# 750 W servo motor with holding brake

**Who needs it**
- An automation brand sells drives and motors from its web shop to small machine builders. They need an AC servo motor with brake and encoder built in, for one robot or feed axis.
- Motors travel singly as parcels and get lifted by their leads. Each lead must take a 40 N pull without loading its inner connections.
- Returned motors are repaired at the works: encoder and brake must come out without disturbing winding or drive end.

**Performance**
- 750 W from a 230 V three-phase drive: 2.39 Nm continuous at 3000 rpm and 4.5 A, 7.2 Nm for one second, 6000 rpm at most.
- Rotor inertia at most 1.1 kg cm².
- Brake: holds 2.4 Nm without power, released by 24 V.
- Position: 24 bits a turn; turns counted while the supply is off.
- Shaft load: 390 N sideways at mid-length, 150 N along it either way. Bearing life 20,000 h at 3000 rpm.

**Must fit**
- 80 mm square flange, 70 h7 pilot 3 mm high, four M6 screws on a 90 mm circle.
- Shaft 19 h6, 40 mm long, 6 x 6 x 25 key, M6 end thread.
- The drive's 4.2 mm pitch plugs: six ways for power and brake, nine for the encoder.

**Size and surroundings**
- At most 170 mm behind the mounting face, 105 mm high over the lead outlets, 2.9 kg.
- Air at 40 °C, bolted to a 250 x 250 x 6 mm aluminium plate.
- IP67, plugs excepted.

**Business**
- 20,000 a year; factory cost at most US$120.
- The maker is a small-motor works with hand assembly benches. Its moulds and dies open in one line, without side slides.

The designer's answer:

## What the ratings ask for

The rated point is 2.39 Nm × 314 rad/s = 750 W. The side load acts 20 mm ahead of the mounting face. With bearing centres 11.5 and 86 mm behind it, the front bearing carries 390 × 106 / 74.5 = 555 N and the rear one 165 N. The motor must also lose its heat through a small plate, so winding, housing and flange need good contact.

## Main choices

| Choice | Taken | Alternative | Why it loses |
|---|---|---|---|
| Rotor | 40.2 mm across, 45 mm stack | 10% wider, same torque | Inertia about 1.17 kg cm² |
| | | 20% slimmer, same torque | 70 mm stack; body 177 mm long |
| Housing | Extruded tube | Die-cast tube | 1° of draft over 121 mm takes 2.1 mm; the wall under the grooves is 1.4 mm |
| Stator layer | One punched ring | Twelve separate teeth | More room for copper, but 1,080 pieces to stack and join; the cost aim decides |
| Front bearing | 6204 | 6004 | About 15,000 h at the same load |
| Leads | Low outlets, leads lying flat | Plug standing on top | 80 + 19.6 + 7.5 = 107 mm high |
| Encoder | Two opposed heads | One head | A disc 0.01 mm off centre misreads by 0.01 / 13.5 rad, 2.5 arcminutes |

## Torque inside an 80 mm frame

Torque grows with radius squared times length, inertia with the fourth power of radius. As solid steel, the magnet part of the rotor has ½ × 0.43 kg × (1.98 cm)² = 0.84 kg cm². That is about 0.12 too much, which covers bearing rings, end discs and friction disc. Shaft and hubs add about 0.15.

At rated torque the rotor's surface carries 2.39 / (2π × 0.0201² × 0.045) = 21 kPa of shear. Ten poles face twelve teeth, each wound with 84 turns of 0.56 mm wire. Each phase has two parallel branches, so a wire carries 2.25 A, or 9 A/mm². At an estimated 0.53 Nm per ampere, 4.5 A gives 2.39 Nm with the magnets at 80 °C, but 2.34 Nm at 100 °C. Back EMF is about 35 V per 1000 rpm, or 210 V at 6000 rpm, below the 230 V supply.

The winding loses 3 × 4.5² × 0.73 Ω = 44 W cold and about 60 W hot. Epoxy potting fills the end turns and slots and carries this heat outward. The housing is shrunk 0.1 mm onto the stack. Aluminium outgrows steel by 0.00086 mm per kelvin at this diameter, so the grip ends near 135 °C; a key takes the torque beyond that.

At 6000 rpm each 3.7 g magnet pulls outward with 0.0037 × 0.0183 × 628² = 27 N. Magnets are bonded and wrapped in 0.3 mm of glass tape, which leaves a 0.4 mm air gap. The two magnet rows are turned 3° apart against cogging.

## Shaft and bearings

The front bearing is fixed. Its shoulder and the shaft's collar take an outward pull; a circlip and steel retainer take an inward push. The rear 6202 floats in an O-ring against a 60 N wave washer. Its 35 mm outer ring passes the stator's 41 mm bore; a second 6204, at 47 mm, would not. It sits partly inside the end turns, which saves 8 mm.

With 555 N radial and 150 + 60 N axial, the 6204 sees an equivalent load near 715 N. At a rating of about 13 kN its fatigue life is (13,000 / 715)³ million turns, or 33,000 h at 3000 rpm. Bending in the shaft's 19 mm circlip groove is 390 × 24.5 / 673 = 14 MPa, before notch effect.

## A brake that closes by itself

The brake sits behind the rear bearing, reachable from the rear. Six springs of 5.4 N/mm, squeezed 6.3 mm, give 204 N. On two faces at 23.7 mm mean radius, with friction as low as 0.28, they hold 2 × 0.28 × 204 × 0.0237 = 2.7 Nm. Hot and at 21.6 V, the coil should pull about 420 N across the 0.2 mm gap. Three ground spacers set that gap and guide the armature.

## Reading 24 bits

A glass disc has 512 lines, and each head divides a line into 2¹⁵ steps: 16,777,216 counts. The mean of two opposite heads cancels run-out. A ring magnet and a battery-fed counter keep the turns. The reading gap is built at 1.2 mm, because heat and preload open it by about 0.1.

## Keeping water out and leads in

O-rings close flange and cap with 20% squeeze. Beaded gaskets lie under the outlets, rubber bushes seal the leads, and a lip seal runs on the shaft. The openings for the bushes reach down to the outlets' rims, so a straight-pull core forms them.

A steel saddle on the housing squeezes the power lead's jacket by 1 mm. The encoder lead is pinched in a rib, with a tie behind it. Earth, phases and brake connect under two covers on top. Seven encoder cores lie in a loop inside the cap, with slack for plugging.

## Pieces and how they are made

| Piece | Material | Process and what it asks |
|---|---|---|
| Housing | Aluminium 6063-T6 | Extruded and bored; constant section with grooves for mounting screws |
| Flange, cap, rear shield, encoder plate | Aluminium A380 | Die cast with draft; seats turned |
| Shaft | Steel C45 | Turned, milled, ground |
| Stator and rotor sheets | Electrical steel M400-50A | Stamped, bonded |
| Brake body, hub | Sintered steel | Pressed along the axis, then machined |
| Armature, brake plate | Mild steel S235 | Stamped, ground |
| Friction disc | Bakelite | Pressed, faced, square milled |
| Outlets, brake cover, tooth insulators | PBT-GF30 V0 | Moulded, straight pull |
| Encoder carrier | PBT-GF30 | Moulded, gated on a flat |
| Encoder hub | Aluminium 6061-T6 | Turned |
| Bushes, outlet gaskets | NBR | Moulded; no flash crosses a sealing face |
| Retainer, lead clamp | Steel DC01 | Stamped, zinc plated |
| Rotor end discs | Aluminium 5052-H32 | Stamped |
| Brake spacers | Mild steel S235 | Sawn from tube, ground |
| Brake springs | Spring steel | Coiled |
| Slot liners, label | PET | Die cut |
| Coil pins | Brass C260 | Cut from wire, tinned |
| Connection and encoder boards | FR4 | Etched |

Bearings, O-rings, shaft seal, magnets, code disc, encoder chips, keys, plugs and screws are bought.

## Assembly and repair

1. Wind and pot the stator. Heat the housing to 170 °C, then drop in stator and rear shield.
2. Build rotor, bearings and flange together and enter them from the front.
3. Screw in the brake, release it with 24 V and slide its hub on.
4. Fit encoder plate, carrier, disc and board. Calibrate, then plug in the encoder lead and close the cap.
5. Plug, earth and clamp the power lead from above; close both covers. Fit shaft seal and key.

Encoder and brake come out at the rear with the drive end closed, once the brake is unplugged under its cover. A new encoder needs calibration. The potted stator and its board are replaced as one.

## Check against the brief

- **Power, torque, current, speed:** rated torque is missed by about 2% on estimate; the rest is to be tested. The estimates reach the ratings only with magnets up to 80 °C; near a winding at 112 °C or more they run hotter and about 2% weaker, so the stack needs two or more extra sheets, and longer magnets.
- **Inertia:** met by calculation, about 0.99 of 1.1 kg cm².
- **Brake:** 2.7 Nm calculated, and 2.6 Nm at a worn gap of 0.36 mm, at an assumed friction of 0.28. At 0.25 the worn brake would miss 2.4 Nm, so holding isn't shown until the lining is measured hot; if it falls short, the springs must be stronger, and release at the worn gap checked again. Release when hot is to be tested. The closed brake leaves about 0.9° of shaft play.
- **Position:** 24 bits met by count, 512 × 2¹⁵; the heads' signals and turn counting on battery are to be tested.
- **Shaft load and bearing life:** the load is met by calculation: 14 MPa in the shaft's groove, or 70 MPa with a notch factor of 5, against about 250 MPa in fatigue for C45. Life is open: fatigue allows 33,000 h, but common grease may fail before 20,000 h near 100 °C; a high-temperature grease must be chosen and its life tested.
- **Mounting, shaft, plugs:** met in size: 80 mm flange, 70 x 3 mm pilot, 90 mm circle; 19 h6 x 40 mm shaft, 6 x 6 x 25 key, M6; six and nine ways at 4.2 mm. The pilot's h7 isn't in the model yet; its drawing must give it.
- **Length and height:** met, 152 of 170 mm behind the face and 94 of 105 mm over the encoder outlet.
- **Mass:** missed. The estimate is 3.26 kg, with 1.05 kg in the potted stator and 0.5 kg in the brake. The 0.36 kg too much is nearly a quarter of these two, which are sized by the torques asked: will the buyer accept 3.3 kg? Release waits for the answer.
- **Heat:** to be tested. Estimates put the winding at 112 to 120 °C and the encoder board at 98 to 113 °C; many processors are rated to only 105 °C. All parts on the encoder board, from reading heads to processor, are therefore rated to 125 °C, 12 K above the estimate; they may cost more. Seals and lead jackets need measuring too; any NBR seal above about 100 °C must become FKM.
- **IP67 and 40 N lead pull:** to be tested.
- **Repair:** met; once the encoder and its plate are off, the 64 mm brake slides out between pillars 64.1 mm apart.
- **Volume and tooling:** straight-pull moulds and dies suit the maker; output of 20,000 a year is to be tested on the line.
- **Cost:** not costed; quotes and bench times must be summed against US$120 before release. Extruded housing, whole-ring sheets and tools without slides serve it.

design.py (build123d, millimetres) builds the pieces and their assembly, and ends with product, the parts list, where each made piece names the folder of its shop programs. Its other words: bodies: what moves as one, the first standing still; joins: how the copies of a body hold; joints: a tree, each at 0 in the pose drawn; after: joints that move first; stops: copies that meet at the end of a range; springs: their two ends; cables: drawn only; order: each copy with the way it comes from, and how far; show: about six seconds of the product at work; stands: false if it is held, hung or bolted down; mounted: what a wall, door or bench holds; in_place: wound, tied or threaded where it sits; yearly: how many are made in a year; spec: the ratings, loads, sizes and flows of such a product; drives: what moves each axis; tools: tool points with their payload. Part 1 of 3:

FILE: design.py
"""750 W AC servo motor with holding brake and 24-bit encoder, 80 mm frame.

Round pieces are built along z, which runs from the mounting face to the cap, with y up.
Names that end in _AT are distances behind the mounting face.
"""
import math

from build123d import *


# Outer section: four flats with a groove for the mounting screws between them
FRAME, AXIS_HEIGHT = 80, 40
FLAT_W, FLAT_R, WAIST_D, WAIST_FILLET = 52, 2.5, 79, 1
TIE_R, TIE_ANGLE, SPARE_ANGLE = 42, 57, 33  # end screws, in one corner of each flat
CLEAR = {2: 2.4, 2.5: 2.9, 3: 3.4, 4: 4.5}  # clearance holes
PITCH = {2: 0.4, 2.5: 0.45, 3: 0.5, 4: 0.7, 6: 1}
LEAD = 0.5  # lead-in chamfers
STOCK = 0.5  # on die-cast faces that are machined
SPIGOT_L, SPIGOT_PLAY = 4.5, 0.04
CORD, GROOVE_W, GROOVE_DEPTH = 1.5, 2.1, 1.2  # O-rings, squeezed 20%

EAR_T, EAR_R, FLANGE_T, FLANGE_DRAFT = 8, 8, 11, 1.7
PILOT_D, PILOT_H, DISH_D, DISH_AT = 70, 3, 65, -2
MOUNT_PCD, MOUNT_D, MOUNT_CHAMFER = 90, 6.6, 0.4
NOTCH_W, NOTCH_DEPTH = 8.6, 4.5
SEAL = (20, 30, 4.5)
SEAL_STOP_D, RELIEF_D, RELIEF_AT = 28.4, 41, 3.5  # the stop's bore clears the lugs of a DIN 471 circlip
FRONT_BEARING, FRONT_BEARING_AT = (20, 28.6, 47, 14), 4.5  # 6204: bore, inner ring, outside, width
FRONT_BOSS_D, LUG_D, KIDNEY_D, KIDNEY_FLOOR, CORING_R, CORING_ANGLES = 53, 7, 68.8, 1.5, 39.6, (22, 68)
RETAINER_R, RETAINER_SINK_D, RETAINER_SEAT_AT = 29.5, 6.4, 2
SEALING_WASHER = (3.2, 6, 0.5)  # shuts the hole under each retainer screw
RETAINER_D, RETAINER_LOBE, RETAINER_BORE, RETAINER_T, RETAINER_NIP = 53, 9, 41, 3, 0.2  # the outer ring stands proud of its boss by the nip
RETAINER_AT = FRONT_BEARING_AT + FRONT_BEARING[3]

# Housing
HOUSING_L = 121
CAP_AT = FLANGE_T + HOUSING_L
FRONT_BORE, STATOR_BORE, FREE_BORE, SHIELD_BORE, REAR_BORE = 74, 75, 75.2, 76, 76.2  # stator and shield slide freely up to their seats
SEAT_LEAD, TIE_DEPTH = 2, 13
VOID = ((38.3, 13.1, 1), (38.3, 24.3, 1), (32, 24.3, 1))  # extruded hollow in each corner that has no screw
STATOR_KEY_AT, STATOR_NOTCH_W, STATOR_NOTCH_R = 73.5, 4.1, 35.8  # a key in the top wall clocks the stator and takes its torque at any heat
# On the top face, under the two covers: x toward the label, and the distance behind the mounting face
PHASE_WINDOW, BRAKE_PLUG_PLACE, BRAKE_WINDOW = (10, 5), (6, 102), 7
DOWEL_D, DOWEL_L, DOWEL_PROUD, DOWEL_PLACE = 3, 6, 0.8, (-2, 105)  # the rear shield's slot runs onto it
EARTH_PLACE, LUG_T = (DOWEL_PLACE[0], 117.5), 0.8  # the lug lies on bare metal
LABEL_L, LABEL_H, LABEL_T, LABEL_AT, LABEL_RISE = 53, 30, 0.2, 105, 2.5

# Stator: 12 teeth with 84 turns of 0.56 wire each; a phase is two branches of two coils, in star
TEETH, SHEET_T, SHEETS, STACK_AT = 12, 0.5, 90, 31
STACK_L = SHEETS * SHEET_T
STACK_TO = STACK_AT + STACK_L
STATOR_D, AIR_BORE = STATOR_BORE + 0.1, 41  # the housing is shrunk on, and grips up to 135 C
TOOTH_W, SHOE_R, YOKE_R, SLOT_OPENING, SLOT_FILLET, TIP_FILLET = 5.8, 22.1, 33, 2.4, 0.5, 0.25
PEG_R, PEG_HOLE, PEG_L = 33.7, 2, 2
LINER_T, LINER_LIP_R, LINER_OVER = 0.25, 21, 2.3  # it wraps the shoes down into the slot's mouth, and laps the insulators at both ends
SADDLE_T, SADDLE_R, CHEEK_T, CHEEK_W, CHEEK_H = 3, 0.7, 1.1, 8.4, 5.5
BLOCK_T, BLOCK_W, BLOCK_H, POST_W, POST_H = 2.6, 13, 6.2, 1.8, 8
PIN_D, PIN_L, PIN_CHAMFER, PIN_DEPTH, PIN_R, PIN_SPAN = 1, 7, 0.2, 2.7, 34.3, 6
WIRE_D, COIL_BUILD = 0.56, (1.9, 4.7)  # thickness at the shoe and at the yoke; a lane of 1.8 stays for the 1.3 winding needle
BOARD_T, RING_D, RING_BORE, PIN_HOLE = 1.6, 73, 44, 1.25
RING_AT = STACK_TO + POST_H
PHASE_PADS, PHASE_HOLE = [(2.7, 29.8), (0, 25), (-2.7, 29.8)], 1.2  # staggered tails of the phase socket
PHASE_SOCKET, PHASE_SOCKET_R = (9.6, 9.5, 5.7), 23  # across, radial, high
INNER_PITCH, INNER_PLUG_T, INNER_PLUG_TOP, PHASE_PLUG_AT = 2.5, 3.3, 1, 89  # phase and brake plugs stand just proud of the housing
RESIN_AT, RESIN_NOSE_D, RESIN_D, RESIN_MOUTH_D, RESIN_FOOT_R, RESIN_PLAY = 22.2, 73.6, 74.6, 43.4, 34.3, 0.3  # potting over coils, pins and board, up to the rear shield

# Rotor: two rows of ten crowned magnets, half a cogging period apart
POLES, SKEW, CORE_D, CORE_BORE, RIB_W, RIB_H = 10, 3, 33.6, 20, 0.9, 0.6
MAGNET_T, MAGNET_EDGE, MAGNET_W, MAGNET_L, WRAP_T = 3, 1.2, 9.3, 22, 0.3  # a magnet is one sheet shorter than its row
END_DISC_D, END_DISC_T, TRIM_D, TRIM_R = 38.5, 2, 3, 14.7

# Shaft: 19 h6 end with a DIN 6885 key and a DIN 332 M6 centre
SHAFT_D, SHAFT_OUT, SHAFT_STEP_AT, SHAFT_CHAMFER = 19, 40, -2.5, 1
KEY_W, KEY_L, KEY_AT, KEY_FLOOR, KEYWAY_W = 6, 25, -39, 6, 5.97  # P9
END_THREAD, END_DEPTH, END_CENTRE = 6, 20, 0.8
COLLAR_D, CORE_SEAT_D, NECK_D, HUB_SEAT_D, STUB_D = 25, CORE_BORE + 0.06, 14, 12, 8
FRONT_CLIP, REAR_CLIP = (19, 1.2, 24, 4), (11.5, 1, 15.5, 3.3)  # DIN 471: groove, thickness, outside, lug
REAR_BEARING, REAR_BEARING_AT = (15, 21.4, 35, 11), 80.5  # 6202
FRONT_JOURNAL, REAR_JOURNAL = FRONT_BEARING[0] + 0.01, REAR_BEARING[0] + 0.01  # k5
FRONT_SEAT, REAR_SEAT = FRONT_BEARING[2] + 0.01, REAR_BEARING[2] + 0.01  # H6; the rear ring floats in an O-ring, which centres it and keeps it from creeping
STUB_AT, SHAFT_END_AT, STUB_DEPTH, STUB_CENTRE = 127.5, 133, 8, 0.4

# Rear shield with the brake wall
SHIELD_AT, SHIELD_L, WEB_FROM, WEB_TO = 89, 32, 3, 6
SHIELD_D, BAND_L, WALL_D, WALL_BORE, REAR_BAND_L = SHIELD_BORE + 0.06, 10, 75.4, 71, 8  # shrunk in by the front band, steadied by the rear one
SHIELD_CONE = (SHIELD_BORE - FREE_BORE) / 2  # its shoulder is a cone, which also leads the stator in
REAR_BOSS_D, WEB_BORE, WAVE = 41.5, 24, (28, 34.5, 1.5, 0.4)  # wave washer: bore, outside, fitted height, strip
PILLAR_R, PILLAR = 34.6, (7.2, 7.4)
PLATE_THREAD, PLATE_SCREW_R, PLATE_SCREW_DEPTH = 2, 34.3, 5  # the screws stand 1.5 d inside the floor of the encoder plate's O-ring groove
DOWEL_SLOT_W, DOWEL_SLOT_END, DOWEL_SLOT_FLOOR, PHASE_NOTCH_FLOOR = DOWEL_D + 0.06, (DOWEL_PLACE[0], DOWEL_PLACE[1] + LEAD), 34.6, 33.5

# Brake: 6 x 34 N on two faces at 23.7 mean radius hold 2.7 Nm with a friction as low as 0.28
BRAKE_AT = SHIELD_AT + WEB_TO
BRAKE_D, BRAKE_BORE, BRAKE_L, BRAKE_GAP = 64, 20, 20, 0.2
COIL_GROOVE, POTTING_T = (34, 50.4, 15.8), 0.4
BRAKE_R, SPRING_R, SPRING_ANGLE, SPACER_ANGLE = 28.8, 28.6, 27, 117
FIXING_ANGLES, BRAKE_PIN_ANGLE, BRAKE_PIN_PROUD = (57, 177, 292), 12, 2.5  # uneven, so that brake and encoder plate fit one way only
BRAKE_SOCKET, BRAKE_SOCKET_R, COIL_LEAD_D, COIL_LEAD_DEPTH = (6.6, 6, 4.9), 27, 3, 4  # across, radial, along; it is bonded into a notch of the rim
SPRING_D, SPRING_WIRE, SPRING_COILS, SPRING_FREE, POCKET_D, POCKET_DEPTH = 4.8, 0.8, 12, 21.5, 5, 15
ARMATURE_T, ARMATURE_BORE, SPACER_D, SPACER_BORE, SPACER_PLAY = 3.8, BRAKE_BORE, 5, 3.2, 0.1  # it covers both poles of the magnet
ARMATURE_D = BRAKE_D - 0.5  # the spacers alone guide it, and its punched rim stays clear of the shield's pillars
HEAD_NOTCH, BOSS_NOTCH, NOTCH_FLOOR = 6.5, 8, 25.6  # for the fixing screws' heads, and in the brake plate for the encoder plate's bosses too
LINING_D, LINING_BORE, LINING_T, BACKPLATE_T, SPACER_THREAD = 51.5, 43, 3, 2.9, 8
LINING_BOSS_D, LINING_DISH, LINING_BOSS_H = 36, 1.4, 5.2  # the disc is dished, so that only its outer ring rubs
HUB_AF, HUB_R, HUB_L, HUB_AT, HUB_BORE, HUB_PLAY = 24, 3, 9.5, 115.5, HUB_SEAT_D + 0.02, 0.08  # braked, the shaft has 0.9 degrees of play in all
HUB_NOSE_D, HUB_NOSE_L, HUB_LEAD = ARMATURE_BORE - 1, 3.9, 0.8  # the round end turns inside the armature
HUB_KEY_W, HUB_KEY_L, HUB_KEY_FLOOR, HUB_KEY_TOP, HUB_KEYWAY_W = 4, 8, 3.5, 7.8, 3.97  # DIN 6885, P9 in the shaft and JS9 in the hub
ARMATURE_AT = BRAKE_AT + BRAKE_L + BRAKE_GAP
LINING_AT = ARMATURE_AT + ARMATURE_T
BACKPLATE_AT = LINING_AT + LINING_T
SPACER_L = BRAKE_GAP + ARMATURE_T + LINING_T  # ground to suit the measured armature and disc

# Encoder: two reflective heads read a glass disc from opposite sides, and their mean is free of its run-out; a ring magnet counts the turns
PLATE_AT = SHIELD_AT + SHIELD_L
PLATE_T, PLATE_H, PLATE_WEB, PLATE_DISH, PLATE_DOME_D, PLATE_BORE, NEST_D, NEST_H = 4.5, 9.5, 2.5, 65.6, 69.4, 14.6, 51, 1.5  # domed over the brake
PLATE_BOSS_D, PLATE_BAY, PLATE_SEAT_D, CARRIER_THREAD = 8.6, 5.5, 5, 4.5
PLATE_CORD, PLATE_GROOVE = 1, (1.4, 0.75)  # a slim O-ring, squeezed 25%, keeps the brake's dust out: groove width and depth
CARRIER_AT = PLATE_AT + PLATE_H
CARRIER_D, CARRIER_H, CARRIER_WALL, CARRIER_BORE = 46, 9.5, 1.5, 15
CARRIER_DRAFT, GATE_FLAT = 0.6, 0.8  # a flat in the carrier's wall keeps the gate's vestige clear of the nest
CARRIER_SCREW_R, CARRIER_SCREW_ANGLE, CARRIER_BOSS_D = 19.8, 60, 5.4
BOARD_PEG_R, BOARD_PEG_ANGLES, BOARD_PEG, BOARD_PEG_HOLE = 20.8, (15, 215), (1.5, 1.4), 1.6  # two pegs place the board, and a third the carrier, one way only
ENCODER_BOARD_AT = CARRIER_AT + CARRIER_H
TRACK_R, READ_HEAD_T, READ_GAP = 13.5, 0.9, 1.3  # a head's own point source throws the same image at 0.3 more or less of gap
GAP_OPENS = 0.1  # heat and the bearings' preload open the gap, so it is built that much closer
DISC_D, DISC_BORE, DISC_T = 32, 14, 1
DISC_AT = ENCODER_BOARD_AT - READ_HEAD_T - (READ_GAP - GAP_OPENS) - DISC_T
DISC_HUB_D, DISC_HUB_AT, DISC_FLANGE_D, DISC_FLANGE_T = 14, STUB_AT + 0.5, 19, 1.5
WASHER_AT, WASHER, WASHER_SINK_D = SHAFT_END_AT + 1.3, (3.2, 7, 0.5), 7.5  # the hub's web is clamped on the shaft's end
RING_MAGNET = (6.5, 11, 2.5)
ENCODER_BOARD_D, SOCKET_R, SOCKET_WAYS, SOCKET_PITCH = 47, 17, 7, 1.25
SOCKET, BOARD_PLUG, BOARD_PLUG_PROUD = (12, 6, 4.3), (10, 5.7, 3.1), 1.5  # across, radial, high
READ_HEAD, TURN_COUNTER, PROCESSOR = (5, 5, READ_HEAD_T), (4, 4, READ_HEAD_T), (7, 7, 0.9)  # the board gets up to 113 C, so its parts are rated to 125 C

# Cap
CAP_L, CAP_DRAFT, CAP_EDGE, CAP_SEAT = 20, 1.1, 1.5, 14.5
CAP_BORE, CAP_END_T = 70, 2.5
CAP_NOTCH_FROM, CAP_NOTCH_FLOOR, CAP_NOTCH_R = 15, 31, 7
PAD_W, PAD_L, PAD_H, PAD_OFF = 26, 19, 2, 2
PAD_SLOT, PAD_SLOT_PLACE, PAD_SLOT_DEPTH, PAD_THREAD = (13, 6), (-2.8, 2.8), 9.5, 4.5  # the slot passes the board's plug

# Cable outlets: z up from the face that they stand on, y toward the cap
OUTLET_W, OUTLET_H, OUTLET_R, OUTLET_EDGE, OUTLET_DRAFT = 24, 12.5, 1.5, 0.7, 2.5
OUTLET_WALL, GASKET_SET, FOOT_W = 1.8, 1, 4.6
BEAD_H, BEAD_W, BEAD_IN = 0.3, 0.8, 0.6  # the gaskets' beads are squeezed 23%
OUTLET_SCREW_X, OUTLET_SEAT, OUTLET_NOTCH, OUTLET_BOSS = 9, 9.3, 6.8, 9
POWER_AT, POWER_L, POWER_SCREW_AT = 67, 27, 84
COVER_AT, COVER_L, COVER_SCREW_AT, COVER_SLOPE = 94.3, 29.7, 110, (10, 7.5)
SIGNAL_AT, SIGNAL_L, SIGNAL_H, SIGNAL_SEAT, SIGNAL_SCREW_Y = 135, 16, 12, 9, 5
POWER_LEAD, POWER_LEAD_H, POWER_ARCH = 7.5, 5.6, 9.8
SIGNAL_LEAD, SIGNAL_LEAD_H, SIGNAL_ARCH, SIGNAL_LEAD_X, SIGNAL_NOSE = 6, 5.4, 7.6, 5.3, 2.5
COLLAR_L, COLLAR_LIP, BUSH_SQUEEZE, STRAP_W = 2, 0.9, 0.2, 2.5
CLAMP_AT, CLAMP_W, CLAMP_T, CLAMP_BENDS, CLAMP_SCREW_X, CLAMP_SPAN = 74.3, 5, 1.2, (0.6, 2.2), 7.7, 20  # a steel saddle on the housing takes pull, push and twist off the power lead
CLAMP_INSIDE, CLAMP_ROOF, CLAMP_HOLE, BED_H = POWER_LEAD - 0.1, 8.6, 2.2, 2.1  # between its roof and the gasket's bed the jacket is squeezed by 1
THROAT_W, RIB_T = SIGNAL_LEAD - 1, 1.2  # the encoder lead is pinched in a rib, with a tie behind it
LINK_H, LINK_ARCH, LINK_BORE, LINK_REACH = 6.8, 6, 3.2, 2.25  # a bush leads the earth and brake cores from the outlet into the brake cover

# Plugs of 4.2 pitch: z from the mating face to the lead, y toward the latch
WAY, SILO, SILO_L, PLUG_RIM = 4.2, 3.7, 9.3, 1.2
POWER_PLUG_L, SIGNAL_PLUG_L, CONTACT_D, CONTACT_L = 19.6, 23, 2.4, 14
SHELL_W, SHELL_H, SHELL_TAIL_H, SHELL_FROM, SHELL_TAPER, SHELL_TO = 19, 17.5, 12, 19.5, (26, 32), 40
SHELL_SCREW_X, SHELL_SCREW_AT, SHELL_SEAT = 6.2, 36.3, 4
GRIP_RIBS, GRIP_RIB, GRIP_W, SHELL_COLLAR = 4, 0.7, 13, (6.8, 5)


def polar(radius, angle):
    return radius * math.cos(math.radians(angle)), radius * math.sin(math.radians(angle))


def bolt_circle(radius, count, start):
    return [polar(radius, start + 360 * k / count) for k in range(count)]


def lean(depth, angle):
    """How far a drafted wall moves over that depth."""
    return depth * math.tan(math.radians(angle))


def outline(points, plane=Plane.XY):
    """A face through (x, y) or (x, y, corner radius) points."""
    with BuildSketch(plane) as face:
        with BuildLine():
            Polyline(*[p[:2] for p in points], close=True)
        make_face()
        for p in points:
            if len(p) > 2:
                fillet(face.vertices().sort_by_distance(p[:2])[0], p[2])
    return face.sketch


def half_section(points):
    """A face through (radius, z) points, to be revolved about z."""
    return outline(points, Plane.XZ)


def discs(diameter, places, z):
    with BuildSketch(Plane.XY.offset(z)) as face:
        with Locations(*places):
            Circle(diameter / 2)
    return face.sketch


def annulus(bore, outside, z=0):
    with BuildSketch(Plane.XY.offset(z)) as face:
        Circle(outside / 2)
        Circle(bore / 2, mode=Mode.SUBTRACT)
    return face.sketch


def cross_slot(length, width, place):
    """Round-ended, and long along x."""
    with BuildSketch() as face:
        with Locations(place):
            SlotOverall(length, width)
    return face.sketch


def top_plane(height, origin_at):
    """Over a piece whose origin is that far behind the mounting face: x toward the label, y from the mounting face."""
    return Plane((0, height, -origin_at), x_dir=(-1, 0, 0), z_dir=(0, 1, 0))


def frame_section(z=0):
    with BuildSketch(Plane.XY.offset(z)) as face:
        RectangleRounded(FRAME, FLAT_W, FLAT_R)
        RectangleRounded(FLAT_W, FRAME, FLAT_R)
        Circle(WAIST_D / 2)
        fillet([v for v in face.vertices() if abs(math.hypot(v.X, v.Y) - WAIST_D / 2) < 0.01 and abs(v.Y) > 1], WAIST_FILLET)
    return face.sketch


def drill_depth(thread, depth):
    """The full diameter of a tap drill runs three pitches past the thread."""
    return depth + 3 * PITCH[thread]


def tapped_hole(thread, depth):
    """A blind tapped hole with its drill point, from z = 0 down."""
    core, deep = (thread - PITCH[thread]) / 2, drill_depth(thread, depth)
    with BuildPart() as hole:
        revolve(half_section([(0, 0), (thread / 2, 0), (thread / 2, -depth), (core, -depth), (core, -deep), (0, -deep - lean(core, 20))]), Axis.Z)
    return hole.part


def die_core(sketch, depth, draft, radius=0.6):
    """What a core of the die leaves free: tapered, and rounded at its tip."""
    with BuildPart() as core:
        extrude(sketch, depth, taper=draft)
        fillet(core.edges().group_by(Axis.Z)[-1 if depth > 0 else 0], radius)
    return core.part


def spigot(bore, root, way, width=GROOVE_W, depth=GROOVE_DEPTH):
    """(radius, z) along a spigot with its O-ring groove, from the tip to the root."""
    r, near, far = (bore - SPIGOT_PLAY) / 2, root + way * (SPIGOT_L - width) / 2, root + way * (SPIGOT_L + width) / 2
    tip, floor = root + way * SPIGOT_L, bore / 2 - depth
    return [(r - LEAD, tip), (r, tip - way * LEAD), (r, far), (floor, far), (floor, near), (r, near), (r, root)]


TIES = bolt_circle(TIE_R, 4, TIE_ANGLE)
SPARES = bolt_circle(TIE_R, 4, SPARE_ANGLE)
MOUNTS = bolt_circle(MOUNT_PCD / 2, 4, 45)
RETAINER_SCREWS = bolt_circle(RETAINER_R, 3, 90)
PLATE_SCREWS = [polar(PLATE_SCREW_R, angle) for angle in FIXING_ANGLES]
SPRINGS = bolt_circle(SPRING_R, 6, SPRING_ANGLE)
FIXINGS = [polar(BRAKE_R, angle) for angle in FIXING_ANGLES]
BRAKE_PIN = polar(BRAKE_R, BRAKE_PIN_ANGLE)
SPACERS = bolt_circle(BRAKE_R, 3, SPACER_ANGLE)
CARRIER_SCREWS = bolt_circle(CARRIER_SCREW_R, 3, CARRIER_SCREW_ANGLE)
BOARD_PEGS = [polar(BOARD_PEG_R, angle) for angle in BOARD_PEG_ANGLES]
CLAMP_SCREWS = [(side * CLAMP_SCREW_X, CLAMP_AT) for side in (-1, 1)]
OUTLET_SCREWS = [(side * OUTLET_SCREW_X, at) for at in (POWER_SCREW_AT, COVER_SCREW_AT) for side in (-1, 1)]
SIGNAL_SCREWS = [(side * OUTLET_SCREW_X, side * SIGNAL_SCREW_Y) for side in (-1, 1)]
SIGNAL_MID = SIGNAL_AT + SIGNAL_L / 2
OUTSIDE = FRAME  # a radius beyond every piece

# Turned contours of the flange, (radius, z)
FLANGE_FACE = [(DISH_D / 2 - 1, -PILOT_H), (PILOT_D / 2 - LEAD, -PILOT_H), (PILOT_D / 2, LEAD - PILOT_H), (PILOT_D / 2, 0)]
FLANGE_SEAL_SEAT = [(SEAL[1] / 2 + LEAD, DISH_AT), (SEAL[1] / 2, DISH_AT + LEAD), (SEAL[1] / 2, DISH_AT + SEAL[2]), (SEAL_STOP_D / 2, DISH_AT + SEAL[2]), (SEAL_STOP_D / 2, RELIEF_AT)]
FLANGE_BOSS_END = RETAINER_AT - RETAINER_NIP
FLANGE_BEARING_SEAT = [(FRONT_SEAT / 2 + LEAD, FLANGE_BOSS_END), (FRONT_SEAT / 2, FLANGE_BOSS_END - LEAD), (FRONT_SEAT / 2, FRONT_BEARING_AT), (RELIEF_D / 2, FRONT_BEARING_AT), (RELIEF_D / 2, RELIEF_AT)]
FLANGE_SPIGOT = spigot(FRONT_BORE, FLANGE_T, 1)


def flange_casting():
    """The flange as it leaves the die, which parts at the back of the ears."""
    rim, top = FLANGE_T + SPIGOT_L, FLANGE_BOSS_END + STOCK
    with BuildPart() as casting:
        with BuildSketch(Plane.XY.offset(EAR_T)):
            RectangleRounded(FRAME, FRAME, EAR_R)
        extrude(amount=-EAR_T - STOCK, taper=FLANGE_DRAFT)
        extrude(frame_section(EAR_T), FLANGE_T + STOCK - EAR_T, taper=2.6)
        pilot, hub = PILOT_D / 2 + STOCK, FRONT_BORE / 2 + STOCK
        revolve(half_section([(0, DISH_AT), (DISH_D / 2, DISH_AT, 0.5), (DISH_D / 2 + 0.4, -PILOT_H - STOCK), (pilot - 0.2, -PILOT_H - STOCK), (pilot, -STOCK), (pilot, FLANGE_T), (hub + 0.1, FLANGE_T), (hub - 0.15, rim), (0, rim)]), Axis.Z)
        # Bearing boss with three lugs for the retainer, cored out between them
        with BuildSketch(Plane.XY.offset(rim)) as boss:
            Circle(FRONT_BOSS_D / 2)
            with Locations(*RETAINER_SCREWS):
                Circle(LUG_D / 2)
            fillet([v for v in boss.vertices() if abs(math.hypot(v.X, v.Y) - FRONT_BOSS_D / 2) < 0.01 and abs(v.Y) > 1], 1.2)
        extrude(amount=top - rim, taper=3)
        with BuildSketch(Plane.XY.offset(rim), mode=Mode.PRIVATE) as kidneys:
            Circle(KIDNEY_D / 2)
            Circle(FRONT_BOSS_D / 2, mode=Mode.SUBTRACT)
            with PolarLocations(RETAINER_R, 3, 90):
                Polygon((-5, -5.6), (6, -1.9), (6, 1.9), (-5, 5.6), align=None, mode=Mode.SUBTRACT)
            fillet([v for v in kidneys.vertices() if abs(v.Y) > 1], 1.5)
        add(die_core(kidneys.sketch, KIDNEY_FLOOR - rim, 2.6, 0.8), mode=Mode.SUBTRACT)
        seat, seal, stop = FRONT_BEARING[2] / 2 - STOCK, SEAL[1] / 2 - STOCK, SEAL_STOP_D / 2 - STOCK
        revolve(half_section([(0, top), (seat + 0.2, top), (seat - 0.5, FRONT_BEARING_AT + STOCK, 0.8), (RELIEF_D / 2 - 0.3, FRONT_BEARING_AT + STOCK), (RELIEF_D / 2 - 0.5, RELIEF_AT + STOCK, 0.5), (stop - 0.2, RELIEF_AT + STOCK),
                              (stop, DISH_AT + SEAL[2] - STOCK), (seal - 0.2, DISH_AT + SEAL[2] - STOCK, 0.5), (seal + 0.2, DISH_AT), (0, DISH_AT)]), Axis.Z, mode=Mode.SUBTRACT)
        # Notches for the heads of the end screws, sinks for those of the retainer screws
        with BuildSketch(Plane.XY.offset(-STOCK), mode=Mode.PRIVATE) as notches:
            with PolarLocations(0, 4):
                SlotCenterPoint((TIES[0][0], TIES[0][1] + NOTCH_W), TIES[0], NOTCH_W)
        add(die_core(notches.sketch, NOTCH_DEPTH + STOCK, 4.3, 0.5), mode=Mode.SUBTRACT)
        add(die_core(discs(RETAINER_SINK_D - 0.6, RETAINER_SCREWS, DISH_AT), RETAINER_SEAT_AT - STOCK - DISH_AT, 6.5), mode=Mode.SUBTRACT)
        # Cored holes
        extrude(discs(MOUNT_D - 0.6, MOUNTS, -STOCK), EAR_T + STOCK, taper=3.3, mode=Mode.SUBTRACT)
        extrude(discs(CLEAR[4] - 0.5, TIES, FLANGE_T + STOCK), NOTCH_DEPTH - FLANGE_T - STOCK, taper=3.6, mode=Mode.SUBTRACT)
        add(die_core(discs(CLEAR[4], SPARES, FLANGE_T + STOCK), -EAR_T - STOCK, 3.3), mode=Mode.SUBTRACT)
        add(die_core(discs(3.4, [p for angle in CORING_ANGLES for p in bolt_circle(CORING_R, 4, angle)], FLANGE_T + STOCK), -EAR_T, 3.2), mode=Mode.SUBTRACT)
        add(die_core(discs(4.2, RETAINER_SCREWS, top), -12, 2.8), mode=Mode.SUBTRACT)
    return casting.part


def make_flange():
    with BuildPart() as flange:
        add(flange_casting())
        revolve(half_section([*FLANGE_FACE, (OUTSIDE, 0), (OUTSIDE, -10), (FLANGE_FACE[0][0], -10)]), Axis.Z, mode=Mode.SUBTRACT)
        revolve(half_section([(0, -10), (FLANGE_SEAL_SEAT[0][0], -10), *FLANGE_SEAL_SEAT, *FLANGE_BEARING_SEAT[::-1], (FLANGE_SPIGOT[0][0], FLANGE_BOSS_END), *FLANGE_SPIGOT, (OUTSIDE, FLANGE_T), (OUTSIDE, 30), (0, 30)]), Axis.Z, mode=Mode.SUBTRACT)
        for diameter, places in ((MOUNT_D, MOUNTS), (CLEAR[4], TIES), (CLEAR[3], RETAINER_SCREWS)):
            extrude(discs(diameter, places, 0), RETAINER_AT, mode=Mode.SUBTRACT)
        extrude(discs(RETAINER_SINK_D, RETAINER_SCREWS, RETAINER_SEAT_AT), -RETAINER_SEAT_AT - PILOT_H, mode=Mode.SUBTRACT)
        extrude(discs(MOUNT_D + 2 * MOUNT_CHAMFER, MOUNTS, 0), 2 * MOUNT_CHAMFER, taper=45, mode=Mode.SUBTRACT)
    return flange.part


# The housing's bore from the rear end: a cone leads into the shield's seat, and another into the stator's
HOUSING_BORE = [(diameter / 2, at - FLANGE_T) for diameter, at in (
    (REAR_BORE + 0.6, CAP_AT), (REAR_BORE, CAP_AT - 0.8), (REAR_BORE, SHIELD_AT + BAND_L + SEAT_LEAD), (SHIELD_BORE, SHIELD_AT + BAND_L), (SHIELD_BORE, SHIELD_AT + SHIELD_CONE), (FREE_BORE, SHIELD_AT),
    (FREE_BORE, STACK_TO + SEAT_LEAD), (STATOR_BORE, STACK_TO), (STATOR_BORE, STACK_AT), (FRONT_BORE, STACK_AT), (FRONT_BORE, FLANGE_T + 0.8), (FRONT_BORE + 0.6, FLANGE_T))]


def housing_section():
    with BuildSketch() as face:
        add(frame_section())
        with PolarLocations(0, 4):
            add(outline(VOID), mode=Mode.SUBTRACT)
    return face.sketch


def make_housing():
    with BuildPart() as housing:
        extrude(housing_section(), HOUSING_L)
        revolve(half_section([(0, HOUSING_L), *HOUSING_BORE, (0, 0)]), Axis.Z, mode=Mode.SUBTRACT)
        with Locations(*[Location((*p, HOUSING_L)) for p in TIES], *[Location((*p, 0), (180, 0, 0)) for p in TIES]):
            add(tapped_hole(4, TIE_DEPTH), mode=Mode.SUBTRACT)
        with BuildSketch(top_plane(FRAME / 2, FLANGE_T)):
            add(cross_slot(*PHASE_WINDOW, (0, PHASE_PLUG_AT)))
            with Locations((0, STATOR_KEY_AT)):
                SlotOverall(HUB_KEY_L, HUB_KEYWAY_W, rotation=90)
            for diameter, places in ((2, OUTLET_SCREWS + CLAMP_SCREWS), (BRAKE_WINDOW, [BRAKE_PLUG_PLACE]), (DOWEL_D, [DOWEL_PLACE]), (CLEAR[3], [EARTH_PLACE])):
                add(discs(diameter, places, 0))
        extrude(amount=-8, mode=Mode.SUBTRACT)
    return housing.part


def make_label():
    with BuildPart() as label:
        with BuildSketch():
            RectangleRounded(LABEL_L, LABEL_H, 1)
        extrude(amount=LABEL_T)
    return label.part


def retainer_outline():
    with BuildSketch() as face:
        Circle(RETAINER_D / 2)
        with Locations(*RETAINER_SCREWS):
            Circle(RETAINER_LOBE / 2)
        fillet([v for v in face.vertices() if abs(math.hypot(v.X, v.Y) - RETAINER_D / 2) < 0.01 and abs(v.Y) > 1], 4)
    return face.sketch


def make_retainer():
    with BuildPart() as retainer:
        extrude(retainer_outline(), RETAINER_T)
        extrude(discs(RETAINER_BORE, [(0, 0)], 0), RETAINER_T, mode=Mode.SUBTRACT)
        extrude(discs(3, RETAINER_SCREWS, 0), RETAINER_T, mode=Mode.SUBTRACT)
    return retainer.part


# Turned contours of the rear shield
BOSS_FRONT = REAR_BEARING_AT - SHIELD_AT
WAVE_SEAT = BOSS_FRONT + REAR_BEARING[3] + WAVE[2]
REAR_BAND_R, SEAT_GROOVE_R = (REAR_BORE - SPIGOT_PLAY) / 2, REAR_BEARING[2] / 2 + GROOVE_DEPTH
SEAT_GROOVE = [BOSS_FRONT + (REAR_BEARING[3] + way * GROOVE_W) / 2 for way in (-1, 1)]
SHIELD_RIM = [(FREE_BORE / 2, 0), (SHIELD_D / 2, (SHIELD_D - FREE_BORE) / 2), (SHIELD_D / 2, BAND_L), (WALL_D / 2, BAND_L + SEAT_LEAD),
              (WALL_D / 2, SHIELD_L - REAR_BAND_L - SEAT_LEAD), (REAR_BAND_R, SHIELD_L - REAR_BAND_L), (REAR_BAND_R, SHIELD_L)]
SHIELD_SEAT = [(REAR_SEAT / 2 + LEAD, BOSS_FRONT), (REAR_SEAT / 2, BOSS_FRONT + LEAD), (REAR_SEAT / 2, WAVE_SEAT), (WEB_BORE / 2, WAVE_SEAT), (WEB_BORE / 2, WEB_TO)]
SHIELD_POCKET = [(BRAKE_D / 2 + 0.05 + LEAD, SHIELD_L), (BRAKE_D / 2 + 0.05, SHIELD_L - 2 * LEAD), (BRAKE_D / 2 + 0.05, WEB_TO)]


def shield_casting():
    """The rear shield as it leaves the die, which parts at the end of the brake wall."""
    end, rim, boss, seat = SHIELD_L + STOCK, SHIELD_D / 2 + 0.3, REAR_BOSS_D / 2, REAR_BEARING[2] / 2 - 0.3
    with BuildPart() as casting:
        revolve(half_section([(WEB_BORE / 2 - STOCK - 0.3, WAVE_SEAT - STOCK), (seat - 0.6, WAVE_SEAT - STOCK, 0.8), (seat, BOSS_FRONT), (boss - 0.3, BOSS_FRONT), (boss + 0.3, WEB_FROM, 1), (WALL_BORE / 2 - 0.8, WEB_FROM, 1), (WALL_BORE / 2 - 0.4, -STOCK),
                              (rim, -STOCK), (rim + lean(SHIELD_L, 0.9), end), (WALL_BORE / 2, end), (WALL_BORE / 2 - lean(SHIELD_L - WEB_TO, 1.9), WEB_TO + STOCK, 1), (WEB_BORE / 2 - STOCK, WEB_TO + STOCK)]), Axis.Z)
        # Ribs that take the brake's fixing screws and its dowel
        with BuildSketch(Plane.XY.offset(WEB_FROM + 1)):
            with Locations(*[Rot(0, 0, angle) * Pos(BRAKE_R - 1, 0) for angle in (*FIXING_ANGLES, BRAKE_PIN_ANGLE)]):
                RectangleRounded(17, 7, 1)
        extrude(amount=-WEB_FROM - 1 - STOCK, taper=5)
        # Pillars that guide the brake: three take the encoder plate's screws, and the top one the earth screw
        with BuildPart(mode=Mode.PRIVATE) as pillar:
            for z, inset in ((WEB_TO, 0), (end, lean(end - WEB_TO, 1.9))):
                with BuildSketch(Plane.XY.offset(z)):
                    RectangleRounded(PILLAR[0] - 2 * inset, PILLAR[1] - 2 * inset, 2.5 - inset)
            loft()
        top = math.degrees(math.acos(-EARTH_PLACE[0] / PILLAR_R))
        with Locations(*[Rot(0, 0, angle) * Pos(PILLAR_R, 0) for angle in (*FIXING_ANGLES, top)]):
            add(pillar.part)
    return casting.part


def make_shield():
    top = top_plane(FRAME / 2, SHIELD_AT)
    with BuildPart() as shield:
        add(shield_casting())
        clear = REAR_BOSS_D / 2 + 0.8
        revolve(half_section([(clear, -5), (clear, 0), *SHIELD_RIM, *SHIELD_POCKET, *SHIELD_SEAT[::-1], (0, BOSS_FRONT), (0, 40), (OUTSIDE, 40), (OUTSIDE, -5)]), Axis.Z, mode=Mode.SUBTRACT)
        extrude(discs(2 * SEAT_GROOVE_R, [(0, 0)], SEAT_GROOVE[0]), GROOVE_W, mode=Mode.SUBTRACT)
        with Locations(*[(*p, SHIELD_L) for p in PLATE_SCREWS]):
            add(tapped_hole(PLATE_THREAD, PLATE_SCREW_DEPTH), mode=Mode.SUBTRACT)
        extrude(discs(3, FIXINGS, 0), WEB_TO, mode=Mode.SUBTRACT)
        extrude(discs(DOWEL_D, [BRAKE_PIN], 0), WEB_TO, mode=Mode.SUBTRACT)
        with BuildSketch(top):
            add(discs(BRAKE_WINDOW, [BRAKE_PLUG_PLACE], 0))
            add(discs(3, [EARTH_PLACE], 0))
        extrude(amount=(BRAKE_D - FRAME) / 2 - 0.3, mode=Mode.SUBTRACT)
        # The notch for the phase plug is the mouth of the dowel's slot
        with BuildSketch(top):
            add(cross_slot(*PHASE_WINDOW, (0, PHASE_PLUG_AT)))
            SlotCenterPoint((DOWEL_PLACE[0], (SHIELD_AT + DOWEL_PLACE[1]) / 2), DOWEL_SLOT_END, DOWEL_SLOT_W)
        extrude(amount=DOWEL_SLOT_FLOOR - FRAME / 2, mode=Mode.SUBTRACT)
        with BuildSketch(top):
            add(cross_slot(*PHASE_WINDOW, (0, PHASE_PLUG_AT)))
        extrude(amount=PHASE_NOTCH_FLOOR - FRAME / 2, mode=Mode.SUBTRACT)
    return shield.part


# Turned contours of the encoder plate
PLATE_RIM = spigot(REAR_BORE, PLATE_T, -1, *PLATE_GROOVE)
PLATE_NEST = [(NEST_D / 2, PLATE_H), (NEST_D / 2, PLATE_H + NEST_H), (CARRIER_D / 2 + 0.55, PLATE_H + NEST_H), (CARRIER_D / 2 + 0.05, PLATE_H + NEST_H - LEAD), (CARRIER_D / 2 + 0.05, PLATE_H)]
CHUCK_RING_H = 7


def plate_casting():
    """The encoder plate as cast; its nest is high enough to chuck on. The die parts at the back of its rim."""
    ledge, back, rim, nest, floor = PLATE_T + STOCK, PLATE_H + STOCK, REAR_BORE / 2 + STOCK, CARRIER_D / 2 - STOCK, PLATE_H - PLATE_WEB
    with BuildPart() as casting:
        revolve(half_section([(PLATE_BORE / 2 - STOCK - 0.3, floor), (PLATE_DISH / 2 - lean(floor, 3.6), floor, 0.8), (PLATE_DISH / 2, -STOCK), (rim - 0.1, -STOCK), (rim + 0.15, ledge), (PLATE_DOME_D / 2, ledge), (PLATE_DOME_D / 2 - 0.3, back),
                              (NEST_D / 2 + 0.7, back, 0.6), (NEST_D / 2 + 0.4, PLATE_H + CHUCK_RING_H), (nest + 0.2, PLATE_H + CHUCK_RING_H), (nest - 0.3, back, 0.6), (PLATE_BORE / 2 - STOCK, back)]), Axis.Z)
        extrude(discs(7, CARRIER_SCREWS, floor), PLATE_WEB - CARRIER_THREAD, taper=6)
        # Each screw's head lies in a bay of the dome, with a boss behind it
        with BuildPart(mode=Mode.PRIVATE) as bosses:
            extrude(discs(PLATE_BOSS_D, PLATE_SCREWS, floor), -floor - STOCK, taper=3.6)
            extrude(discs(PLATE_DISH + 1, [(0, 0)], floor), -floor - STOCK, mode=Mode.INTERSECT)
        add(bosses.part)
        with BuildSketch(Plane.XY.offset(ledge)):
            with Locations(*[Rot(0, 0, angle) * Pos(PLATE_SCREW_R + PLATE_BAY / 2, 0) for angle in FIXING_ANGLES]):
                SlotCenterToCenter(PLATE_BAY, PLATE_BAY - 0.3)
        extrude(amount=back - ledge, taper=-4.3, mode=Mode.SUBTRACT)
    return casting.part


def make_encoder_plate():
    with BuildPart() as plate:
        add(plate_casting())
        free, dome = PLATE_SCREW_R - PLATE_BOSS_D / 2 - 1, PLATE_DOME_D / 2 + 0.5
        revolve(half_section([(0, -5), (0, 20), (OUTSIDE, 20), (OUTSIDE, -5), (free, -5), (free, 0), *PLATE_RIM[:-1], (PLATE_RIM[-1][0], PLATE_T + STOCK + 1), (dome, PLATE_T + STOCK + 1), (dome, PLATE_H), *PLATE_NEST, (PLATE_BORE / 2, PLATE_H), (PLATE_BORE / 2, -5)]), Axis.Z, mode=Mode.SUBTRACT)
        extrude(discs(PLATE_SEAT_D, PLATE_SCREWS, PLATE_T), PLATE_H, mode=Mode.SUBTRACT)
        for diameter, places in ((CLEAR[PLATE_THREAD], PLATE_SCREWS), (2.5, CARRIER_SCREWS), (BOARD_PEG_HOLE, BOARD_PEGS[:1])):
            extrude(discs(diameter, places, 0), PLATE_H, mode=Mode.SUBTRACT)
    return plate.part


CAP_SPIGOT = spigot(REAR_BORE, 0, -1)
PAD_TOP = Plane((-PAD_OFF, FRAME / 2 + PAD_H, SIGNAL_MID - CAP_AT), x_dir=(-1, 0, 0), z_dir=(0, 1, 0))


def cap_casting():
    """The cap as it leaves the die, which parts at its joint face."""
    floor, tip, hub = CAP_L - CAP_END_T, -SPIGOT_L - STOCK, REAR_BORE / 2 + STOCK
    with BuildPart() as casting:
        extrude(frame_section(-STOCK), CAP_L + STOCK, taper=CAP_DRAFT)
        fillet(casting.edges().group_by(Axis.Z)[-1], CAP_EDGE)
        with BuildSketch(Plane.XY.offset(CAP_L)):
            with PolarLocations(0, 4), Locations((CAP_NOTCH_FROM - 0.4, CAP_NOTCH_FLOOR - 0.4)):
                RectangleRounded(25, 25, CAP_NOTCH_R, align=(Align.MIN, Align.MIN))
        extrude(amount=CAP_SEAT - CAP_L, taper=4.1, mode=Mode.SUBTRACT)
        with BuildSketch(Plane.XY.offset(-STOCK)):
            with Locations((-PAD_OFF, FRAME / 2 + PAD_H + STOCK + 0.3)):
                RectangleRounded(PAD_W + 0.6, 7, 0.6, align=(Align.CENTER, Align.MAX))
        extrude(amount=PAD_L + STOCK + 0.5, taper=CAP_DRAFT)
        # Spigot, encoder room and cored holes
        revolve(half_section([(0, -STOCK), (hub + 0.1, -STOCK), (hub - 0.15, tip), (0, tip)]), Axis.Z)
        revolve(half_section([(0, tip), (CAP_BORE / 2 + 0.2, tip), (CAP_BORE / 2 + 0.2 - lean(floor - tip, 2.1), floor, 1.5), (0, floor)]), Axis.Z, mode=Mode.SUBTRACT)
        extrude(discs(CLEAR[4] - 0.3, TIES, -STOCK), CAP_SEAT + STOCK, taper=2.5, mode=Mode.SUBTRACT)
        add(die_core(discs(CLEAR[4], SPARES, -STOCK), CAP_SEAT - 1.5, 2.7), mode=Mode.SUBTRACT)
    return casting.part


def make_cap():
    with BuildPart() as cap:
        add(cap_casting())
        revolve(half_section([(CAP_BORE / 2 - 1, -10), (CAP_BORE / 2 - 1, -SPIGOT_L), *CAP_SPIGOT, (OUTSIDE, 0), (OUTSIDE, -10)]), Axis.Z, mode=Mode.SUBTRACT)
        extrude(discs(CLEAR[4], TIES, 0), CAP_SEAT, mode=Mode.SUBTRACT)
        with BuildSketch(PAD_TOP):
            Rectangle(2 * PAD_W, 2 * PAD_L)
        extrude(amount=2, mode=Mode.SUBTRACT)
        with BuildSketch(PAD_TOP):
            add(cross_slot(*PAD_SLOT, PAD_SLOT_PLACE))
        extrude(amount=-PAD_SLOT_DEPTH, mode=Mode.SUBTRACT)
        with Locations(*[PAD_TOP.location * Pos(*p) for p in SIGNAL_SCREWS]):
            add(tapped_hole(2, PAD_THREAD), mode=Mode.SUBTRACT)
    return cap.part


# Stator
HALF_PITCH = 180 / TEETH


def to_slot(u, v):
    """From the axes of a tooth to those of the slot beside it."""
    cos, sin = polar(1, HALF_PITCH)
    return u * cos + v * sin, v * cos - u * sin


def slot_points(inset=0, start=AIR_BORE / 2 - 1):
    """A winding slot about the x axis from its mouth, or a face that far inside it."""
    cos, sin = polar(1, HALF_PITCH)
    half, flank, radius = SLOT_OPENING / 2 - inset, TOOTH_W / 2 + inset, SLOT_FILLET - inset
    side = [(start, -half), ((SHOE_R + inset - half * sin) / cos, -half, TIP_FILLET + inset), (*to_slot(SHOE_R + inset, flank), radius), (*to_slot(YOKE_R - inset, flank), radius)]
    return [*side, ((YOKE_R - inset) / cos, 0, radius), *[(p[0], -p[1], *p[2:]) for p in side[::-1]]]


STATOR_NOTCH = [(-STATOR_NOTCH_W / 2, STATOR_D / 2 + 0.5), (-STATOR_NOTCH_W / 2, STATOR_NOTCH_R, 0.25), (STATOR_NOTCH_W / 2, STATOR_NOTCH_R, 0.25), (STATOR_NOTCH_W / 2, STATOR_D / 2 + 0.5)]


def toothed_ring(z=0):
    with BuildSketch(Plane.XY.offset(z)) as face:
        add(annulus(AIR_BORE, STATOR_D))
        with PolarLocations(0, TEETH, HALF_PITCH):
            add(outline(slot_points()), mode=Mode.SUBTRACT)
    return face.sketch


def make_stator_sheet():
    """One ring of twelve teeth, wound by a needle through the slots' mouths."""
    with BuildPart() as sheet:
        with BuildSketch():
            add(toothed_ring())
            add(outline(STATOR_NOTCH), mode=Mode.SUBTRACT)
            with PolarLocations(PEG_R, TEETH):
                Circle(PEG_HOLE / 2, mode=Mode.SUBTRACT)
        extrude(amount=SHEET_T)
    return sheet.part


LINER_L = STACK_L + 2 * LINER_OVER


def make_slot_liner():
    with BuildPart() as liner:
        extrude(outline([*slot_points(0, LINER_LIP_R), *slot_points(LINER_T, LINER_LIP_R)[::-1]]), LINER_L, dir=(0, 0, 1))
    return liner.part


COIL_FROM, COIL_TO, COIL_CORE_W = SHOE_R + LINER_T, YOKE_R - LINER_T, TOOTH_W + 2 * LINER_T
PINS = [(PIN_R, side * PIN_SPAN / 2) for side in (-1, 1)]


def make_insulator():
    """The end cap of one tooth, between the ends of two liners: saddle, inner cheek, pin block with two posts for the board, and a peg."""
    with BuildPart() as cap:
        with Locations((SHOE_R - 0.5, 0)):
            Box(YOKE_R - SHOE_R + 1, TOOTH_W, SADDLE_T, align=(Align.MIN, Align.CENTER, Align.MIN))
        fillet(cap.edges().filter_by(Axis.X).group_by(Axis.Z)[-1], SADDLE_R - LINER_T)
        with BuildSketch():
            with Locations((SHOE_R - CHEEK_T / 2, 0)):
                Rectangle(CHEEK_T, CHEEK_W)
        extrude(amount=CHEEK_H, taper=1)
        with BuildSketch():
            with Locations((YOKE_R + BLOCK_T / 2, 0)):
                Rectangle(BLOCK_T, BLOCK_W)
        extrude(amount=POST_H, taper=0.6)
        with Locations((YOKE_R + BLOCK_T / 2, 0, BLOCK_H)):
            Box(2 * BLOCK_T, BLOCK_W - 2 * POST_W, POST_H, align=(Align.CENTER, Align.CENTER, Align.MIN), mode=Mode.SUBTRACT)
        extrude(discs(PIN_D + 0.1, PINS, BLOCK_H), -PIN_DEPTH, mode=Mode.SUBTRACT)
        extrude(discs(PEG_HOLE - 0.15, [(PEG_R, 0)], 0), -PEG_L)
    return cap.part


def make_coil_pin():
    with BuildPart() as pin:
        Cylinder(PIN_D / 2, PIN_L, align=(Align.CENTER, Align.CENTER, Align.MIN))
        chamfer(pin.edges().filter_by(GeomType.CIRCLE), PIN_CHAMFER)
    return pin.part


def coil_body():
    """The outside of one tooth's winding about the stack's middle; both ends are wrapped round the pins."""
    tail = STACK_L / 2 + BLOCK_H + WIRE_D / 2 + 0.05
    with BuildPart() as coil:
        for radius, build in zip((COIL_FROM, COIL_TO), COIL_BUILD):
            with BuildSketch(Plane.YZ.offset(radius)):
                RectangleRounded(COIL_CORE_W + 2 * build, STACK_L + 2 * (SADDLE_T + build), build + SADDLE_R)
        loft()
        with BuildSketch(Plane.XY.offset(tail)):
            with Locations(*PINS):
                Circle(PIN_D / 2 + WIRE_D)
                Rectangle(2.2, WIRE_D, align=(Align.MAX, Align.CENTER))
        extrude(amount=WIRE_D / 2, both=True)
    return coil.part


def make_coil():
    with BuildPart() as coil:
        add(coil_body())
        with BuildSketch(Plane.YZ):
            RectangleRounded(COIL_CORE_W, STACK_L + 2 * SADDLE_T, SADDLE_R)
        extrude(amount=YOKE_R, mode=Mode.SUBTRACT)
        extrude(discs(PIN_D + 0.04, PINS, 0), STACK_L, mode=Mode.SUBTRACT)
    return coil.part


def turn(point, angle):
    cos, sin = polar(1, angle)
    return point[0] * cos - point[1] * sin, point[0] * sin + point[1] * cos


TOOTH_ANGLES = [2 * HALF_PITCH * k for k in range(TEETH)]
RING_PINS = [turn(p, angle) for angle in TOOTH_ANGLES for p in PINS]
PINS_AT, PHASE_SOCKET_AT = STACK_TO + BLOCK_H - PIN_DEPTH, RING_AT + BOARD_T


def make_connection_board():
    with BuildPart() as board:
        extrude(annulus(RING_BORE, RING_D), BOARD_T)
        extrude(discs(PIN_HOLE, RING_PINS, 0), BOARD_T, mode=Mode.SUBTRACT)
        extrude(discs(PHASE_HOLE, PHASE_PADS, 0), BOARD_T, mode=Mode.SUBTRACT)
    return board.part


def resin_end(section, insulators):
    """One end of the potting, from its section and the place of that end's insulators. It is cast under vacuum, and fills the slots between both ends too"""
    with BuildPart() as resin:
        revolve(half_section(section), Axis.Z)
        with PolarLocations(0, TEETH), Locations(insulators):
            add(make_insulator(), mode=Mode.SUBTRACT)
        with Locations((0, 0, STACK_AT + STACK_L / 2)), PolarLocations(0, TEETH):
            add(coil_body(), mode=Mode.SUBTRACT)
        extrude(outline(STATOR_NOTCH, Plane.XY.offset(RESIN_AT)), STATOR_KEY_AT + HUB_KEY_L / 2 + LEAD - RESIN_AT, dir=(0, 0, 1), mode=Mode.SUBTRACT)
    return resin.solids().sort_by(SortBy.VOLUME)[-1]


def resin_foot(face, way):
    """(radius, z) along an end of the stack, over the liners' ends."""
    liners = face + way * LINER_OVER
    return [(RESIN_FOOT_R, face), (RESIN_FOOT_R, liners), (AIR_BORE / 2 + 0.1, liners)]

def make_front_potting():
    """Its nose leads the stator into the housing and onto the key."""
    nose = RESIN_NOSE_D / 2
    return resin_end([(AIR_BORE / 2 + 0.2, RESIN_AT), (nose - LEAD, RESIN_AT), (nose, RESIN_AT + LEAD), (nose, STACK_AT), *resin_foot(STACK_AT, -1)], Location((0, 0, STACK_AT), (180, 0, 0)))


def make_rear_potting():
    """It covers end turns, pins and board; the rear shield stands behind it."""
    end = SHIELD_AT - RESIN_PLAY
    with BuildPart() as resin:
        add(resin_end([(RESIN_MOUTH_D / 2, end), (RESIN_D / 2, end), (RESIN_D / 2, STACK_TO), *resin_foot(STACK_TO, 1)], Location((0, 0, STACK_TO))))
        extrude(discs(PIN_D + 0.1, RING_PINS, PINS_AT), PIN_L, mode=Mode.SUBTRACT)
        extrude(annulus(RING_BORE, RING_D, RING_AT), BOARD_T, mode=Mode.SUBTRACT)
        with Locations((0, PHASE_SOCKET_R, PHASE_SOCKET_AT)):
            Box(*PHASE_SOCKET, align=(Align.CENTER, Align.MIN, Align.MIN), mode=Mode.SUBTRACT)
        with Locations((0, PHASE_SOCKET_R, PHASE_PLUG_AT)):
            Box(PHASE_SOCKET[0], FRAME / 2, INNER_PLUG_T + 0.4, align=(Align.CENTER, Align.MIN, Align.CENTER), mode=Mode.SUBTRACT)
    return resin.part


# Rotor
def clip_groove(diameter, clip, start):
    return [(diameter / 2, start), (clip[0] / 2, start), (clip[0] / 2, start + clip[1] + 0.1), (diameter / 2, start + clip[1] + 0.1)]


COLLAR_TO = STACK_AT - END_DISC_T
KNURL_TO = STACK_TO + END_DISC_T
JOURNAL_TO = REAR_BEARING_AT + REAR_BEARING[3] + 1
FRONT_GROOVE_AT, REAR_GROOVE_AT = FRONT_BEARING_AT - FRONT_CLIP[1] - 0.1, HUB_AT + HUB_L
SHAFT_FRONT = [(SHAFT_D / 2 - SHAFT_CHAMFER, -SHAFT_OUT), (SHAFT_D / 2, SHAFT_CHAMFER - SHAFT_OUT), (SHAFT_D / 2, SHAFT_STEP_AT), (FRONT_JOURNAL / 2, SHAFT_STEP_AT + 0.6), (FRONT_JOURNAL / 2, RETAINER_AT), (COLLAR_D / 2, RETAINER_AT), (COLLAR_D / 2, COLLAR_TO)]
SHAFT_REAR = [(STUB_D / 2 - 0.3, SHAFT_END_AT), (STUB_D / 2, SHAFT_END_AT - 0.3), (STUB_D / 2, STUB_AT), (HUB_SEAT_D / 2 - 0.3, STUB_AT), (HUB_SEAT_D / 2, STUB_AT - 0.3), (HUB_SEAT_D / 2, HUB_AT), (NECK_D / 2, HUB_AT),
              (NECK_D / 2, JOURNAL_TO + 1), (REAR_JOURNAL / 2, JOURNAL_TO), (REAR_JOURNAL / 2, REAR_BEARING_AT), (CORE_BORE / 2 - 0.4, REAR_BEARING_AT), (CORE_BORE / 2 - 0.4, KNURL_TO + 2), (CORE_SEAT_D / 2, KNURL_TO + 0.5), (CORE_SEAT_D / 2, COLLAR_TO)]
ON_TOP = Plane((0, 0, 0), x_dir=(0, 0, 1), z_dir=(0, 1, 0))  # x along the shaft, z up


def make_shaft():
    with BuildPart() as shaft:
        revolve(half_section([(0, -SHAFT_OUT), *SHAFT_FRONT, *SHAFT_REAR[::-1], (0, SHAFT_END_AT)]), Axis.Z)
        revolve(half_section(clip_groove(COLLAR_D, FRONT_CLIP, FRONT_GROOVE_AT)), Axis.Z, mode=Mode.SUBTRACT)
        revolve(half_section(clip_groove(COLLAR_D, REAR_CLIP, REAR_GROOVE_AT)), Axis.Z, mode=Mode.SUBTRACT)
        with BuildSketch(ON_TOP.offset(KEY_FLOOR)):
            with Locations((KEY_AT, 0)):
                SlotOverall(2 * KEY_L, KEYWAY_W)
        extrude(amount=KEY_W, mode=Mode.SUBTRACT)
        with BuildSketch(ON_TOP.offset(HUB_KEY_FLOOR)):
            with Locations((HUB_AT + HUB_L / 2, 0)):
                SlotOverall(HUB_KEY_L, HUB_KEYWAY_W)
        extrude(amount=HUB_KEY_W, mode=Mode.SUBTRACT)
        with Locations(Location((0, 0, -SHAFT_OUT), (180, 0, 0))):
            add(tapped_hole(END_THREAD, END_DEPTH), mode=Mode.SUBTRACT)
        with Locations((0, 0, SHAFT_END_AT)):
            add(tapped_hole(3, STUB_DEPTH), mode=Mode.SUBTRACT)
        for radius, end, way in ((END_THREAD / 2 + END_CENTRE, -SHAFT_OUT, 1), (3 / 2 + STUB_CENTRE, SHAFT_END_AT, -1)):  # 60 degree centres
            revolve(half_section([(0, end), (radius, end), (0, end + way * lean(radius, 60))]), Axis.Z, mode=Mode.SUBTRACT)
    return shaft.part


def make_rotor_sheet():
    with BuildPart() as sheet:
        with BuildSketch():
            Circle(CORE_D / 2)
            with PolarLocations(CORE_D / 2, POLES, 180 / POLES):
                RectangleRounded(2 * RIB_H, RIB_W, 0.25)
            Circle(CORE_BORE / 2, mode=Mode.SUBTRACT)
        extrude(amount=SHEET_T)
    return sheet.part


TRIM_HOLES = bolt_circle(TRIM_R, 6, 0)


def make_end_disc():
    """Closes the rotor stack; its holes take balancing putty."""
    with BuildPart() as disc:
        extrude(annulus(CORE_BORE, END_DISC_D), END_DISC_T)
        extrude(discs(TRIM_D, TRIM_HOLES, 0), END_DISC_T, mode=Mode.SUBTRACT)
    return disc.part


def make_magnet():
    half = MAGNET_W / 2
    foot = math.sqrt((CORE_D / 2) ** 2 - half**2)
    with BuildPart() as magnet:
        with BuildSketch():
            with BuildLine():
                ThreePointArc((foot, -half), (CORE_D / 2, 0), (foot, half))
                Line((foot, half), (foot + MAGNET_EDGE, half))
                ThreePointArc((foot + MAGNET_EDGE, half), (CORE_D / 2 + MAGNET_T, 0), (foot + MAGNET_EDGE, -half))
                Line((foot + MAGNET_EDGE, -half), (foot, -half))
            make_face()
        extrude(amount=MAGNET_L, dir=(0, 0, 1))
    return magnet.part


MAGNET_PLACES = [Pos(0, 0, (row + 0.5) * STACK_L / 2 - MAGNET_L / 2) * Rot(0, 0, SKEW * row + 360 * k / POLES) for row in (0, 1) for k in range(POLES)]


def make_magnet_wrap():
    """Glass tape over the crowns; its resin fills the valleys between the magnets."""
    with BuildPart() as wrap:
        extrude(annulus(CORE_D + 2 * RIB_H + 0.2, CORE_D + 2 * (MAGNET_T + WRAP_T)), STACK_L)
        with Locations(*MAGNET_PLACES):
            add(make_magnet(), mode=Mode.SUBTRACT)
    return wrap.part


def make_ring(bore, outside, length):
    """Any plain ring: brake coil, washers, spacers, springs, code disc, ring magnet."""
    with BuildPart() as ring:
        extrude(annulus(bore, outside), length)
    return ring.part


# Brake
BRAKE_SOCKET_PLACE = (-BRAKE_PLUG_PLACE[0], BRAKE_SOCKET_R)


def brake_face():
    """The magnet body's back, with the notch for its socket and the holes that are pressed in."""
    with BuildSketch() as face:
        add(annulus(BRAKE_BORE, BRAKE_D))
        with Locations(BRAKE_SOCKET_PLACE):
            Rectangle(BRAKE_SOCKET[0] + 0.1, BRAKE_D / 2, align=(Align.CENTER, Align.MIN), mode=Mode.SUBTRACT)
        add(discs(CLEAR[3], FIXINGS, 0), mode=Mode.SUBTRACT)
        add(discs(DOWEL_D + 0.15, [BRAKE_PIN], 0), mode=Mode.SUBTRACT)
    return face.sketch


def brake_blank(length=BRAKE_L):
    """The magnet body as pressed."""
    with BuildPart() as blank:
        extrude(brake_face(), length)
        extrude(annulus(*COIL_GROOVE[:2], BRAKE_L - COIL_GROOVE[2]), length, mode=Mode.SUBTRACT)
    return blank.part
